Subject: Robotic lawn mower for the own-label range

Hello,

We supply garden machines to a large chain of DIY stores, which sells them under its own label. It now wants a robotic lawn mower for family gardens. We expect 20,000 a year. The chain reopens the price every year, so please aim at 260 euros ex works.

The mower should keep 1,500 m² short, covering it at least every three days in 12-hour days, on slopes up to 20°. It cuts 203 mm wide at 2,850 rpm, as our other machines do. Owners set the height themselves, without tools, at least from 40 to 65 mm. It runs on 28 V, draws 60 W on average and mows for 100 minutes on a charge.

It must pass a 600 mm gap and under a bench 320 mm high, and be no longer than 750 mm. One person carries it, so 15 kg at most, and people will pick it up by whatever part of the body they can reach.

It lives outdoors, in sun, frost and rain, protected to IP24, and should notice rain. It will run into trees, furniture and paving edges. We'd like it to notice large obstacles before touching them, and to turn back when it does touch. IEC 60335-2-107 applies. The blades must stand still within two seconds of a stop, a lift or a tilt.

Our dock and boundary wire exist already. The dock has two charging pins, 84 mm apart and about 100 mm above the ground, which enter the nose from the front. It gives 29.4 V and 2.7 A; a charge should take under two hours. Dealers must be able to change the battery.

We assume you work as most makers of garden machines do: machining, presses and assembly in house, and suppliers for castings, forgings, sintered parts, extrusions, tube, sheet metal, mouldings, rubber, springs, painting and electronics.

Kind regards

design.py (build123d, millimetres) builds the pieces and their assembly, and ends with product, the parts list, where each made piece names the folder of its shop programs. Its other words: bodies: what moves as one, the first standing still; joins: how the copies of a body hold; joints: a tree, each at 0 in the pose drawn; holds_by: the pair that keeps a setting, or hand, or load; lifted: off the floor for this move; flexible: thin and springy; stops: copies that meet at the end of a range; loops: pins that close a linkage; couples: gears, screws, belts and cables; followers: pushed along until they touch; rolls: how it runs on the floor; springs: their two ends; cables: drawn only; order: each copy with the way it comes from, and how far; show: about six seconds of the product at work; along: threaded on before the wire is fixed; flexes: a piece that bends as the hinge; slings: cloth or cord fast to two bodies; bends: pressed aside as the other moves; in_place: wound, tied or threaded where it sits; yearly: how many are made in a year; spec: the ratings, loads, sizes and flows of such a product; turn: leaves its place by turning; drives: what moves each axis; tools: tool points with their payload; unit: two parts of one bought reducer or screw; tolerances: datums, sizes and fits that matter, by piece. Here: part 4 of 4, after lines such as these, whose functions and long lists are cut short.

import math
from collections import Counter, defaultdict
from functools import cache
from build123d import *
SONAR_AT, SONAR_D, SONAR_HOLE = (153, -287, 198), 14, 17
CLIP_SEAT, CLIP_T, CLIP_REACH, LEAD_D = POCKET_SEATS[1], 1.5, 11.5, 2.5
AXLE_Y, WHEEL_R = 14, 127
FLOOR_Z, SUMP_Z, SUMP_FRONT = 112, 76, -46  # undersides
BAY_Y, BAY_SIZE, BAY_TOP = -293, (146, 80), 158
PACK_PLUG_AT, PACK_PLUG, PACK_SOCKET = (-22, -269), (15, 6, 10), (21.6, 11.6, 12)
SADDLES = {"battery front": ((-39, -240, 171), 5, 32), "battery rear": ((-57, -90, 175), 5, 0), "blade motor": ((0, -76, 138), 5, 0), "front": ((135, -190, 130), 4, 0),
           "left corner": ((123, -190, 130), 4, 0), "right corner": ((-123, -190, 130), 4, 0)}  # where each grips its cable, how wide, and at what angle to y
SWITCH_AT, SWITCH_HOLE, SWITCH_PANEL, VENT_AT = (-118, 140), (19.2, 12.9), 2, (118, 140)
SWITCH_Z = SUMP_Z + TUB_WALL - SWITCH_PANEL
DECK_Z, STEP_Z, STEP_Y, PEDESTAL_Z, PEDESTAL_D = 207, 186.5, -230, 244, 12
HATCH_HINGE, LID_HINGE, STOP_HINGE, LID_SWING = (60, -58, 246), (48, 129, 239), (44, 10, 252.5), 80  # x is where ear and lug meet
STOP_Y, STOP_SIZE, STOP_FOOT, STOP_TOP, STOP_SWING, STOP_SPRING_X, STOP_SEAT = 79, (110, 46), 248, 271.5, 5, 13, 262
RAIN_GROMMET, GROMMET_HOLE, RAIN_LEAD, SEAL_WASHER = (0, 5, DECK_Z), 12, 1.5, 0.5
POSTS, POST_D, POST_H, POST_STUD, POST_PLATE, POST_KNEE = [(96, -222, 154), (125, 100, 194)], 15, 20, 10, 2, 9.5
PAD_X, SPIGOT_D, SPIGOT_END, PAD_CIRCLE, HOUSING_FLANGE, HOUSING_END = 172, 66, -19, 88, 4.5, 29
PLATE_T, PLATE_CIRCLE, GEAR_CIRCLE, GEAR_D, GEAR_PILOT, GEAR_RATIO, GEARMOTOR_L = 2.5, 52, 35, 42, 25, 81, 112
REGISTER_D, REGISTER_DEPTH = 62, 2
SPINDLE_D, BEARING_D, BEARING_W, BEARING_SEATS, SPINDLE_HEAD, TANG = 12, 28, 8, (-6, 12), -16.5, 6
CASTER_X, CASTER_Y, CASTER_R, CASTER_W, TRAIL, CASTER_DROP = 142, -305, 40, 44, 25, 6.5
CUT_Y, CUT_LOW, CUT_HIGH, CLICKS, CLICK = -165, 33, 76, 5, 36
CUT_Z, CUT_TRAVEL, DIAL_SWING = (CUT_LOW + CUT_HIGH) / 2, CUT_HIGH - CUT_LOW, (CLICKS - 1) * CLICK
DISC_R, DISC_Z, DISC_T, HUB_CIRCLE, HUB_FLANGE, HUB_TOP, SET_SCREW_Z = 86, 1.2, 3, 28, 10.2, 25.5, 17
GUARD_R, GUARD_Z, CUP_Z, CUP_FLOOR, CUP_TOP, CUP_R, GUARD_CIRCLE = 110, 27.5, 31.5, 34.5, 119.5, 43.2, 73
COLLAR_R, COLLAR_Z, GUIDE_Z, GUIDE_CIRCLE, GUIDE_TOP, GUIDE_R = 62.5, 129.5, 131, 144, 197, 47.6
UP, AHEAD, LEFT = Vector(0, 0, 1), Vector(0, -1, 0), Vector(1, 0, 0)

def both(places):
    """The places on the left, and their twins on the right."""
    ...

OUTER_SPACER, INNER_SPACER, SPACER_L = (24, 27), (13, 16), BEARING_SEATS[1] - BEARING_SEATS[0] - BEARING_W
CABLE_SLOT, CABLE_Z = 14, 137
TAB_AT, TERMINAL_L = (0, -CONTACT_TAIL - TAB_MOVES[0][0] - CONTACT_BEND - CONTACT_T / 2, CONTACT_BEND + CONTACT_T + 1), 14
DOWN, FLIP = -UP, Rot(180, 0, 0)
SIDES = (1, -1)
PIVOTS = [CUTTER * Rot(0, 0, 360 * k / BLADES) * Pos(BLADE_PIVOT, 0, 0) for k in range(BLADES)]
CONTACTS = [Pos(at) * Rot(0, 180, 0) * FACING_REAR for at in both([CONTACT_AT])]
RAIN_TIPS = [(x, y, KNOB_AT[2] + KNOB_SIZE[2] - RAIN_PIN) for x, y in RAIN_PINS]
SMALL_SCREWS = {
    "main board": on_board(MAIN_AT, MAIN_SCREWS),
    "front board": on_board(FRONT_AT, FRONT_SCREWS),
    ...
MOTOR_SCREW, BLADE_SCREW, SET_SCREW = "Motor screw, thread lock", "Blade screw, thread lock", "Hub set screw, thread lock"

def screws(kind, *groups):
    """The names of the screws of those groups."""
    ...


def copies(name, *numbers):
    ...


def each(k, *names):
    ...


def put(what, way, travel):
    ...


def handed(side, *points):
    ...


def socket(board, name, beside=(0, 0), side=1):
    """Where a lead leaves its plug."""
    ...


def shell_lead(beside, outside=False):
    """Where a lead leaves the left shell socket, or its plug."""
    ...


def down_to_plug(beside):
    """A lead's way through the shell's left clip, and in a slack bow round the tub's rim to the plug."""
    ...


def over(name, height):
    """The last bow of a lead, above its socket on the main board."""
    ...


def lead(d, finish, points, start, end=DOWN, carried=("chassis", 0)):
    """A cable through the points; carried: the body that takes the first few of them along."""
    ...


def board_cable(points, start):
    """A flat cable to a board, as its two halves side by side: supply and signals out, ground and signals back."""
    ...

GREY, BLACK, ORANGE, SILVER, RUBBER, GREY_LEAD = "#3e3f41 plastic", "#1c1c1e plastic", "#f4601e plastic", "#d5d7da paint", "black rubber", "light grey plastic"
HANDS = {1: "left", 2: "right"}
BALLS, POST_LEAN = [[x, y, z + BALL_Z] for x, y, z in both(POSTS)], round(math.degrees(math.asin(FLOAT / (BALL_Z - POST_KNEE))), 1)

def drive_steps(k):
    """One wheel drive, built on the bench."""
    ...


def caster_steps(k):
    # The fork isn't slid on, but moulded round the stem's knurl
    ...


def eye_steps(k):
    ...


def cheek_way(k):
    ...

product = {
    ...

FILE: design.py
    "joins": [
        ["Main switch-1", "Tub-1", "snap"], ["Vent-1", "Tub-1", "snap"], ["Battery socket-1", "Tub-1", "snap"], ["Grommet-1", "Cover-1", "snap"],
        ["Display-1", "Panel board-1", "glue"],  # it lies on transfer tape, and its seven pins are soldered too
        *[[pad, "Battery-1", "glue"] for pad in copies("Foam pad", 1, 2)],
        *[[pin, piece, "glue"] for pin in copies("Rain contact", 1, 2) for piece in ("Rain sensor knob-1", "Upper trim-1")],
        *[[pin, "Cover-1", "press"] for pin in copies("Hinge pin", 1, 2, 3, 4, 5, 6)],
        *[[*each(k, "Ball stud", "Ball socket"), "snap"] for k in (1, 2, 3, 4)],
        *[[*each(k, "Shell post", "Post stud"), "glue"] for k in (1, 2, 3, 4)],  # the buffer's rubber comes bonded to its plates
        *[[magnet, "Shell-1", "snap"] for magnet in copies("Magnet", 1, 2)], *[[f"Magnet-{k}", piece, "glue"] for k, piece in enumerate(("Stop button-1", "Stop button-1", "Panel lid-1", "Panel lid-1", "Hatch-1"), 3)],
        *[[f"Stem bush-{k}", "Tub-1", "press"] for k in (1, 2, 3, 4)],  # a light fit; fork and clip keep the flanges captive
        # The bearings have transition fits, and shoulders, spacer and circlips locate them
        *[[f"Bearing outer ring-{k}", f"Bearing housing-{(k + 1) // 2}", "press"] for k in (1, 2, 3, 4)],
        *[[f"Bearing inner ring-{k}", f"Spindle-{(k + 1) // 2}", "press"] for k in (1, 2, 3, 4)],
        *[[*each(k, one, other), how] for k in HANDS for one, other, how in (
            ("Spindle seal", "Bearing housing", "press"), ("Drive pin", "Spindle", "press"), ("Tyre", "Wheel", "overmould"), ("Hub cap", "Wheel washer", "snap"),
            ("Caster fork", "Caster stem", "overmould"), ("Stem magnet", "Caster stem", "glue"), ("Ultrasonic sensor", "Sensor sleeve", "press"),
            ("Charging terminal", "Charging contact", "press"), ("Rain terminal", "Rain contact", "press"))],
        *[[f"Sensor sleeve-{k}", f"{hand.title()} sensor pocket-1", "snap"] for k, hand in HANDS.items()],
        ["Motor seal-1", "Motor cup-1", "press"], *[[f"Disc insert-{k}", "Blade disc-1", "press"] for k in (1, 2, 3)], *[[f"Post insert-{k}", "Cover-1", "press"] for k in (1, 2, 3, 4)],  # the inserts are knurled and melted in
    ],
    "joints": [
        *[{"name": f"{hand} wheel", "type": "hinge", "on": "chassis", "moves": f"{hand} wheel", "at": [SIDES[k - 1] * (PAD_X + BEARING_SEATS[1]), AXLE_Y, WHEEL_R], "axis": [1, 0, 0]} for k, hand in HANDS.items()],
        *[{"name": f"{hand} rotor", "type": "hinge", "on": "chassis", "moves": f"{hand} rotor", "at": [SIDES[k - 1] * 75, AXLE_Y, WHEEL_R], "axis": [1, 0, 0]} for k, hand in HANDS.items()],
        *[{"name": f"{hand} swivel", "type": "turn-slide", "on": "chassis", "moves": f"{hand} fork", "at": [SIDES[k - 1] * CASTER_X, CASTER_Y, FLOOR_Z], "axis": [0, 0, 1],
           "range": {"slide": [-CASTER_DROP, 0]}, "lifted": True} for k, hand in HANDS.items()],
        *[{"name": f"{hand} caster", "type": "hinge", "on": f"{hand} fork", "moves": f"{hand} caster", "at": [SIDES[k - 1] * CASTER_X, CASTER_Y + TRAIL, CASTER_R], "axis": [1, 0, 0]} for k, hand in HANDS.items()],
        {"name": "dial", "type": "hinge", "on": "chassis", "moves": "dial", "at": [0, CUT_Y, DECK_Z], "axis": [0, 0, 1], "range": [-DIAL_SWING / 2, DIAL_SWING / 2], "holds_by": ["Detent spring-1", "Cam ring-1"]},
        {"name": "height", "type": "slide", "on": "chassis", "moves": "cutter", "at": [0, CUT_Y, GUIDE_Z], "axis": [0, 0, 1], "range": [-CUT_TRAVEL / 2, CUT_TRAVEL / 2]},
        {"name": "blade disc", "type": "hinge", "on": "cutter", "moves": "disc", "at": [0, CUT_Y, CUT_Z + CUP_FLOOR], "axis": [0, 0, 1]},
        *[{"name": f"blade {k}", "type": "hinge", "on": "disc", "moves": f"blade {k}", "at": list(place.position), "axis": [0, 0, 1], "holds_by": "load"} for k, place in enumerate(PIVOTS, 1)],
        *[{"name": name, "type": "hinge", "on": "chassis", "moves": f"post {k}", "at": [x, y, z + POST_KNEE], "axis": [-1, 0, 0], "range": [-POST_LEAN, POST_LEAN], "flexes": f"Shell post-{k}"}
          for k, (name, (x, y, z)) in enumerate(zip(("shell float", "post 2", "post 3", "post 4"), both(POSTS)), 1)],
        {"name": "shell ball", "type": "hinge", "on": "post 1", "moves": "shell", "at": BALLS[0], "axis": [1, 0, 0], "range": [-POST_LEAN, POST_LEAN]},
        # Open, hatch and lid are held by hand; shut, each by a magnet over a steel screw head
        {"name": "hatch", "type": "hinge", "on": "chassis", "moves": "hatch", "at": list(HATCH_HINGE), "axis": [-1, 0, 0], "range": [0, LID_SWING], "holds_by": "hand"},
        {"name": "panel lid", "type": "hinge", "on": "chassis", "moves": "panel lid", "at": list(LID_HINGE), "axis": [1, 0, 0], "range": [0, LID_SWING], "holds_by": "hand"},
        {"name": "stop button", "type": "hinge", "on": "chassis", "moves": "stop button", "at": list(STOP_HINGE), "axis": [-1, 0, 0], "range": [0, STOP_SWING]},
    ],
    "loops": [{"between": ["shell", f"post {k}"], "at": BALLS[k - 1], "axis": [1, 0, 0], "type": "ball"} for k in (2, 3, 4)],
    "stops": [
        *[{"joint": name, "at": at, "between": [piece, "Cover-1"]} for name, piece in (("hatch", "Hatch-1"), ("panel lid", "Panel lid-1")) for at in (0, LID_SWING)],
        {"joint": "stop button", "at": 0, "between": ["Stop button-1", "Upper trim-1"]}, {"joint": "stop button", "at": STOP_SWING, "between": ["Stop button-1", "Cover-1"]},
        {"joint": "shell float", "at": POST_LEAN, "between": ["Shell-1", "Cover-1"]}, {"joint": "shell float", "at": -POST_LEAN, "between": ["Shell-1", "Tub-1"]},
        {"joint": "dial", "at": -DIAL_SWING / 2, "between": ["Cam ring-1", "Motor cup-1"]}, {"joint": "dial", "at": DIAL_SWING / 2, "between": ["Height drum-1", "Motor cup-1"]},
        *[{"joint": f"{hand} swivel.slide", "at": at, "between": [f"{piece}-{k}", f"Stem bush-{2 * k - lower}"]} for k, hand in HANDS.items() for at, piece, lower in ((0, "Caster fork", 1), (-CASTER_DROP, "Stem clip", 0))],
    ],
    "couples": [
        *[{"follows": f"{hand} rotor", "drive": f"{hand} wheel", "ratio": GEAR_RATIO, "between": each(k, "Gearmotor rotor", "Gearmotor output"), "unit": True} for k, hand in HANDS.items()],
    ],
    "followers": [{"joint": "height", "between": ["Motor cup-1", "Cam ring-1"], "toward": -1}],
    "drives": [
        *[{"joint": f"{hand} wheel", "by": each(k, "Gearmotor case", "Gearmotor rotor"), "rated": 4, "peak": 8, "speed": 156} for k, hand in HANDS.items()],
        {"joint": "blade disc", "by": ["Blade motor stator-1", "Blade motor rotor-1"], "rated": 0.2, "peak": 0.5, "speed": 2850 * 6},
    ],
    "rolls": {"along": [0, -1, 0], "wheels": [[f"{hand} {joint}", f"{piece}-{k}"] for k, hand in HANDS.items() for joint, piece in (("wheel", "Tyre"), ("caster", "Caster wheel"))]},
    "springs": [{"copy": f"Stop spring-{k}", "from": ["chassis", [x, y, PEDESTAL_Z]], "to": ["stop button", [x, y, STOP_SEAT]]} for k, (x, y) in enumerate(both([(STOP_SPRING_X, STOP_Y)]), 1)],
    "slings": [["Bellows-1", "chassis", "cutter"]],  # a rubber bellows, clamped at both ends and never taut
    "bends": [[leaf, "Cam ring-1"] for leaf in copies("Detent spring", 1, 2)],
    # Supply: the pack gives 25.2 V (21 to 29.4 V) and 10 A through its socket, the battery lead, the 10 A fuse and the main switch; the dock charges it at 29.4 V, 2.7 A through the nose contacts, the shell plugs and a 4 A fuse.
    # Two resistors pass 0.15 A round the charge switch without the processor, which revives a flat pack; under 20 V the converters switch themselves off.
    # Rails on the main board: motor rail, pack voltage, 10 A; 12 V 0.3 A (gate drivers) and 5 V 0.6 A (Hall sensors, sonar and panel boards) from two step-down converters; 3.3 V 0.2 A from a regulator.
    # Wheel motors (1.5 A, 3 A peak) and blade motor (3 A, 7 A peak): a three-phase bridge each, with shunt; one lead of 3 x 0.5 mm2 and five Hall cores each, to a 9 A plug. Shorting the phases brakes them.
    # STOP: two channels on the panel board, each with its magnet, linear Hall sensor and core of the panel cable; each is high only while its magnet stands at rest. Lid: a Hall switch there.
    # Lift and bump: a Hall switch and a linear Hall sensor on each corner board, corner cables. Tilt: accelerometer on the main board.
    # All go to the processor and to two latches. STOP, lid or a reset brakes all motors; both casters hanging, or tilt, brakes the blade and leaves the wheels to back off. One hanging caster stops nothing.
    # Boundary wire: two coils on the front board, front cable. Ultrasonic sensors: 100 V bursts and echo amplifiers on the sonar board, screened leads through the shell plugs, sonar cable.
    # Rain contacts, keys, display and WiFi: the panel board's module, panel cable. Sockets with different pin-outs differ in size.
    "cables": [
        lead(5, RUBBER, [(PACK_PLUG_AT[0], PACK_PLUG_AT[1] + PACK_SOCKET[1] / 2, BAY_TOP + 9), SADDLES["battery front"][0], (-54, -212, 172), (-61, -165, 173), SADDLES["battery rear"][0],
                         (-56, 14, 177), (-62, 76, 174), (-83, 112, 144), socket("main", "battery")], (-0.4, 1, 0)),
        *[lead(2.5, "red rubber", [(SWITCH_AT[0] + 3 * side, SWITCH_AT[1], SWITCH_Z + 17.1), (-115, 139 + 3 * side, 114), (-104, 135 + 3 * side, 123), (-95, 132 + 2.5 * side, 118), socket("main", "switch", (0, 2 * side))], UP) for side in SIDES],
        lead(5, RUBBER, [*[(r * math.cos(math.radians(a)), CUT_Y + r * math.sin(math.radians(a)), CABLE_Z) for r, a in ((28.5, -178), (34, -128), (34.5, -80), (34.5, -35), (33, 10), (32, 50), (38, 81))],
                         (0, CUT_Y + 52, CABLE_Z), SADDLES["blade motor"][0], (0, -20, 139), (0, 36, 138), socket("main", "blade motor")], (-0.3, -1, 0), carried=("cutter", 2)),
        *[cable for side, hand, pole in zip(SIDES, HANDS.values(), ("red rubber", RUBBER)) for cable in (
            lead(5, RUBBER, [*handed(side, (44, 24, 144.5), (54, 45, 147), (62, 57, 134)), socket("main", f"{hand} motor")], (0.3 * side, 0.8, 0.6)),
            *board_cable([socket("corner", "main", side=side), *handed(side, (93.2, -301.5, 122), (95, -293, 119), (100, -270, 124), (121, -225, 128), SADDLES["left corner"][0], (123, -150, 132), (120, -60, 148), (98, 14, 157)),
                             *over(f"{hand} corner", 150), socket("main", f"{hand} corner")], DOWN),
            lead(LEAD_D, RUBBER, handed(side, (SONAR_AT[0], SONAR_AT[1] + 15, SONAR_AT[2]), (149, -246, 196), *down_to_plug(1)), -AHEAD, -AHEAD, ("shell", 5)),
            lead(LEAD_D, RUBBER, [*handed(side, shell_lead(1), (149, -128, 142), (146, -104, 150)), *([(136, -79, 156), (125, -70, 145)] if side > 0 else [(-112, -78, 156), (-30, -66, 152), (18, -68, 148)]), socket("sonar", hand)], UP),
            lead(LEAD_D, pole, handed(side, (CONTACTS[0] * Pos(TAB_AT) * Pos(0, 0, TERMINAL_L)).position, (39, -383, 93), (33, -387, 110), (31, -392, 127), (36, -383, 144), (55, -366, 154), (79, -355, 157), (90, -336, 161), (88, -305, 167),
                                      (100, -268, 177), (130, -228, 191), *down_to_plug(-1)), -AHEAD, -AHEAD, ("shell", 14)),
            lead(LEAD_D, pole, [*handed(side, shell_lead(-1), (142, -129, 144), (128, -104, 154), (95, -55, 160)), (-20 + 55 * side, 26, 160 + 6 * side), (-76 + 8 * side, 80 + 4 * side, 140), (-90, 99 + 3.5 * side, 124),
                                socket("main", "charger", (0, 1.5 * side))], UP),
            lead(RAIN_LEAD, RUBBER, [*handed(side, Vector(RAIN_TIPS[0]) + DOWN * (TERMINAL_L - 6), (3, -5, 226), *[(RAIN_LEAD, RAIN_GROMMET[1], DECK_Z + up) for up in (7, 2, -6, -11)], (1, 17, 183)), (-24 + side, 74, 178),
                                     socket("panel", "rain", (side, 0))], DOWN, UP))],
        *board_cable([socket("front", "main"), (23.5, -347.5, 137.5), (33, -344.5, 140), (55, -341, 133), (78, -338, 126), (97, -327, 122), (100, -300, 119.5), (108, -265, 124), (132, -225, 128), SADDLES["front"][0], (135, -150, 132), (128, -60, 148),
                         (108, 14, 156), (94, 52, 141), (30, 105, 136), socket("main", "front")], UP),
        *board_cable([socket("sonar", "main"), (76, -46, 146), (78, -20, 153), (80, 14, 155), *over("sonar", 150), socket("main", "sonar")], UP),
        *board_cable([socket("panel", "main"), (14, 96, 172), (-20, 120, 168), (-22, 155, 164), (20, 160, 158), (46, 146, 135), socket("main", "panel")], DOWN),
    ],
    "tools": [{"on": "Blade disc-1", "at": [0, CUT_Y, CUT_Z + DISC_Z], "payload_kg": 0}],
    "order": [
        {"put": ["Tub-1"]},
        put(copies("Stem bush", 1, 3), DOWN, 10), put(copies("Stem bush", 2, 4), UP, 10), put(["Main switch-1", "Vent-1", "Battery socket-1"], DOWN, 24),
        put(copies("Shell socket", 1, 2), UP, 20), put(copies("Socket nut", 1, 2), DOWN, 15),
        {"group": "cutter", "steps": [
            {"put": ["Motor cup-1"]}, put(["Motor seal-1", "Motor O-ring-1"], UP, 100), put(["Blade motor stator-1", "Blade motor rotor-1"], UP, 120), put(screws(MOTOR_SCREW, "blade motor"), DOWN, 15),
            put("Blade hub-1", DOWN, 26), put("Hub washer-1", DOWN, 5), put(screws(MOTOR_SCREW, "shaft end"), DOWN, 12), put(each(1, SET_SCREW), LEFT, 10)]},
        put("Bellows-1", UP, 70), put("Cup guide-1", UP, 40), put(screws("Housing screw", "guide"), UP, 20), put("Cam ring-1", UP, 60), put("@cutter", UP, 150), put("Height drum-1", UP, 60),
        put(copies("Detent spring", 1, 2), UP, 10), put(screws("Small screw", "detent"), UP, 12),
        *[step for k, hand in HANDS.items() for step in (drive_steps(k), put(f"@{hand} drive", LEFT * SIDES[k - 1], 140), put(screws("Housing screw", "drive")[4 * k - 4:4 * k], LEFT * SIDES[k - 1], 20))],
        *[step for k, hand in HANDS.items() for step in (caster_steps(k), put(f"@{hand} caster", DOWN, 40), put(each(k, "Stem clip"), -LEFT, 12))],
        put(copies("Tower O-ring", 1, 2), UP, 18), put(copies("Stem cap", 1, 2), UP, 22), put([*copies("Corner board", 1, 2), "Front board-1", "Sonar board-1", "Main board-1"], UP, 110),
        put(screws("Small screw", "main board", "front board", "sonar board", "corner board"), UP, 12),
        put("Rim gasket-1", UP, 10),
        {"group": "cover", "steps": [
            {"put": ["Cover-1"]}, put("Grommet-1", UP, 8), put(copies("Post insert", 1, 2, 3, 4), UP, 10), put(screws("Small screw", "keeper"), UP, 12),
            {"group": "stop", "steps": [{"put": ["Stop button-1"]}, put(copies("Magnet", 3, 4), DOWN, 6)]},
            put(copies("Stop spring", 1, 2), UP, 10), put("@stop", UP, 55), put("Hinge pin-5", LEFT, 12), put("Hinge pin-6", -LEFT, 12),
            {"group": "lid", "steps": [{"put": ["Panel lid-1"]}, put(copies("Magnet", 5, 6), DOWN, 6)]},
            put("@lid", UP, 40), put("Hinge pin-3", LEFT, 12), put("Hinge pin-4", -LEFT, 12),
            {"group": "trim", "steps": [{"put": ["Upper trim-1"]}, put("Rain sensor knob-1", UP, 5), put(copies("Rain contact", 1, 2), DOWN, 25), put(copies("Rain terminal", 1, 2), DOWN, 8)]},
            put("Console cap-1", UP, 35), put("@trim", UP, 35), put("Badge plate-1", UP, 35), put(copies("Sealing washer", *range(1, len(SMALL_SCREWS["console"]) + 1)), DOWN, 45), put(screws("Small screw", "console"), DOWN, 45),
            {"group": "panel", "steps": [{"put": ["Panel board-1"]}, put("Display-1", UP, 5)]},
            put("Keypad-1", DOWN, 20), put("@panel", DOWN, 15), put(screws("Small screw", "panel board"), DOWN, 12)]},
        put("@cover", UP, 100), put(screws("Housing screw", "cover"), UP, 20),
        put("Neck O-ring-1", UP, 10), put("Height dial-1", UP, 12), put(screws("Small screw", "dial"), UP, 10),
        {"group": "hatch", "steps": [{"put": ["Hatch-1"]}, put("Magnet-7", DOWN, 6)]},
        {**put("@hatch", (0, -0.5, 0.87), 70), "turn": {"at": list(HATCH_HINGE), "axis": [-1, 0, 0], "angle": 60}}, put("Hinge pin-1", LEFT, 12), put("Hinge pin-2", -LEFT, 12),
        *[put(each(k, "Post stud", "Shell post"), UP, 12) for k in (1, 2, 3, 4)], put(copies("Ball socket", 1, 2, 3, 4), UP, 5), put(screws(MOTOR_SCREW, "ball socket"), UP, 24),
        *[step for k, hand in HANDS.items() for step in (
            {"group": f"{hand} wheel", "steps": [{"put": each(k, "Wheel")}, {"put": each(k, "Tyre"), "in_place": "poured"}]},  # the tyre is injected round the wheel
            put(f"@{hand} wheel", LEFT * SIDES[k - 1], 45), *[put(each(k, name), LEFT * SIDES[k - 1], 20) for name in ("Wheel washer", "Wheel nut", "Hub cap")])],
        put("Handle-1", DOWN, 10), put(screws("Housing screw", "handle"), DOWN, 35),
        {"group": "shell", "steps": [
            {"put": ["Shell-1"]}, put([*copies("Ball stud", 1, 2, 3, 4), *copies("Magnet", 1, 2)], DOWN, 15),
            *[step for k, hand in HANDS.items() for step in (eye_steps(k), put(f"@{hand} eye", DOWN, 200))], put(copies("Lead clip", 1, 2), DOWN, 10), put(screws("Housing screw", "pocket"), DOWN, 20),
            put(["Left sensor hood-1", "Right sensor hood-1"], UP, 30), put(screws("Small screw", "hood"), DOWN, 12),
            *[put(f"{hand.title()} {name}-1", cheek_way(k), 70) for k, hand in HANDS.items() for name in ("cheek", "smoked strip")],
            put([*screws("Housing screw", "cheek"), *screws("Small screw", "lamp")], DOWN, 20),
            put("Charging insert-1", AHEAD, 45), put(screws("Housing screw", "insert"), DOWN, 20),
            put(copies("Charging contact", 1, 2), -AHEAD, 22), put(screws("Small screw", "contact"), -AHEAD, 12), put(copies("Charging terminal", 1, 2), -AHEAD, 10),
            put("Comb-1", DOWN, 85), put(screws("Housing screw", "comb"), DOWN, 80)]},
        put("@shell", UP, 260), put(copies("Shell plug", 1, 2), DOWN, 10),  # the shell's leads hang down outside the tub, and are plugged in from below
        {"group": "pack", "steps": [{"put": ["Battery-1"]}, put("Foam pad-1", DOWN, 5), put("Foam pad-2", UP, 5)]},
        put("@pack", DOWN, 55),
        {"group": "battery lid", "steps": [{"put": ["Battery lid-1"]}, put("Battery gasket-1", UP, 5)]},
        put("@battery lid", DOWN, 6), put(screws("Housing screw", "battery"), DOWN, 20),
        put("Protector-1", DOWN, 30), put(screws("Housing screw", "protector"), DOWN, 20),
        {"group": "disc", "steps": [{"put": ["Blade disc-1"]}, put(copies("Disc insert", 1, 2, 3), DOWN, 8)]},
        put("@disc", DOWN, 12), put(screws(MOTOR_SCREW, "disc"), DOWN, 12), put(copies("Blade", 1, 2, 3), DOWN, 5), put(copies(BLADE_SCREW, 1, 2, 3), DOWN, 12),
    ],
    "show": [
        {"move": {"hatch": 70}, "seconds": 0.7}, {"move": {"dial": DIAL_SWING / 2}, "seconds": 0.7}, {"move": {"dial": -CLICK}, "seconds": 0.6}, {"move": {"hatch": 0}, "seconds": 0.6},
        {"move": {"roll": 600, "blade disc": 3600}, "seconds": 2.6, "steady": True}, {"move": {"shell float": POST_LEAN}, "seconds": 0.2}, {"move": {"shell float": 0, "roll": 400, "blade disc": 4680}, "seconds": 0.8},
        {"move": {"stop button": STOP_SWING}, "seconds": 0.3},
    ],
    "tolerances": {
        "Spindle": {"features": [{"at": [0, SPINDLE_D / 2, BEARING_SEATS[0] + BEARING_W / 2], "size": "js6", "ra": 0.8}]},
        "Bearing housing": {"features": [{"at": [0, BEARING_D / 2, BEARING_SEATS[0] + BEARING_W / 2], "size": "JS7", "ra": 0.8},
                                         {"at": [0, REGISTER_D / 2, SPIGOT_END - REGISTER_DEPTH / 2], "size": "H8", "position": 0.05}]},
        **{name: {"datums": [[0, sum(size) / 4, 0]], "features": [{"at": [0, sum(size) / 4, SPACER_L], "place": 0.03}]} for name, size in (("Bearing spacer", OUTER_SPACER), ("Spindle spacer", INNER_SPACER))},
    },
    "spec": {"grams": 13600, "size": [None, None, 285], "volts": 28, "watts": 60, "run_hours": 1.67, "ip": 24, "use": "outdoor, wet", "rpm": 2850},
}
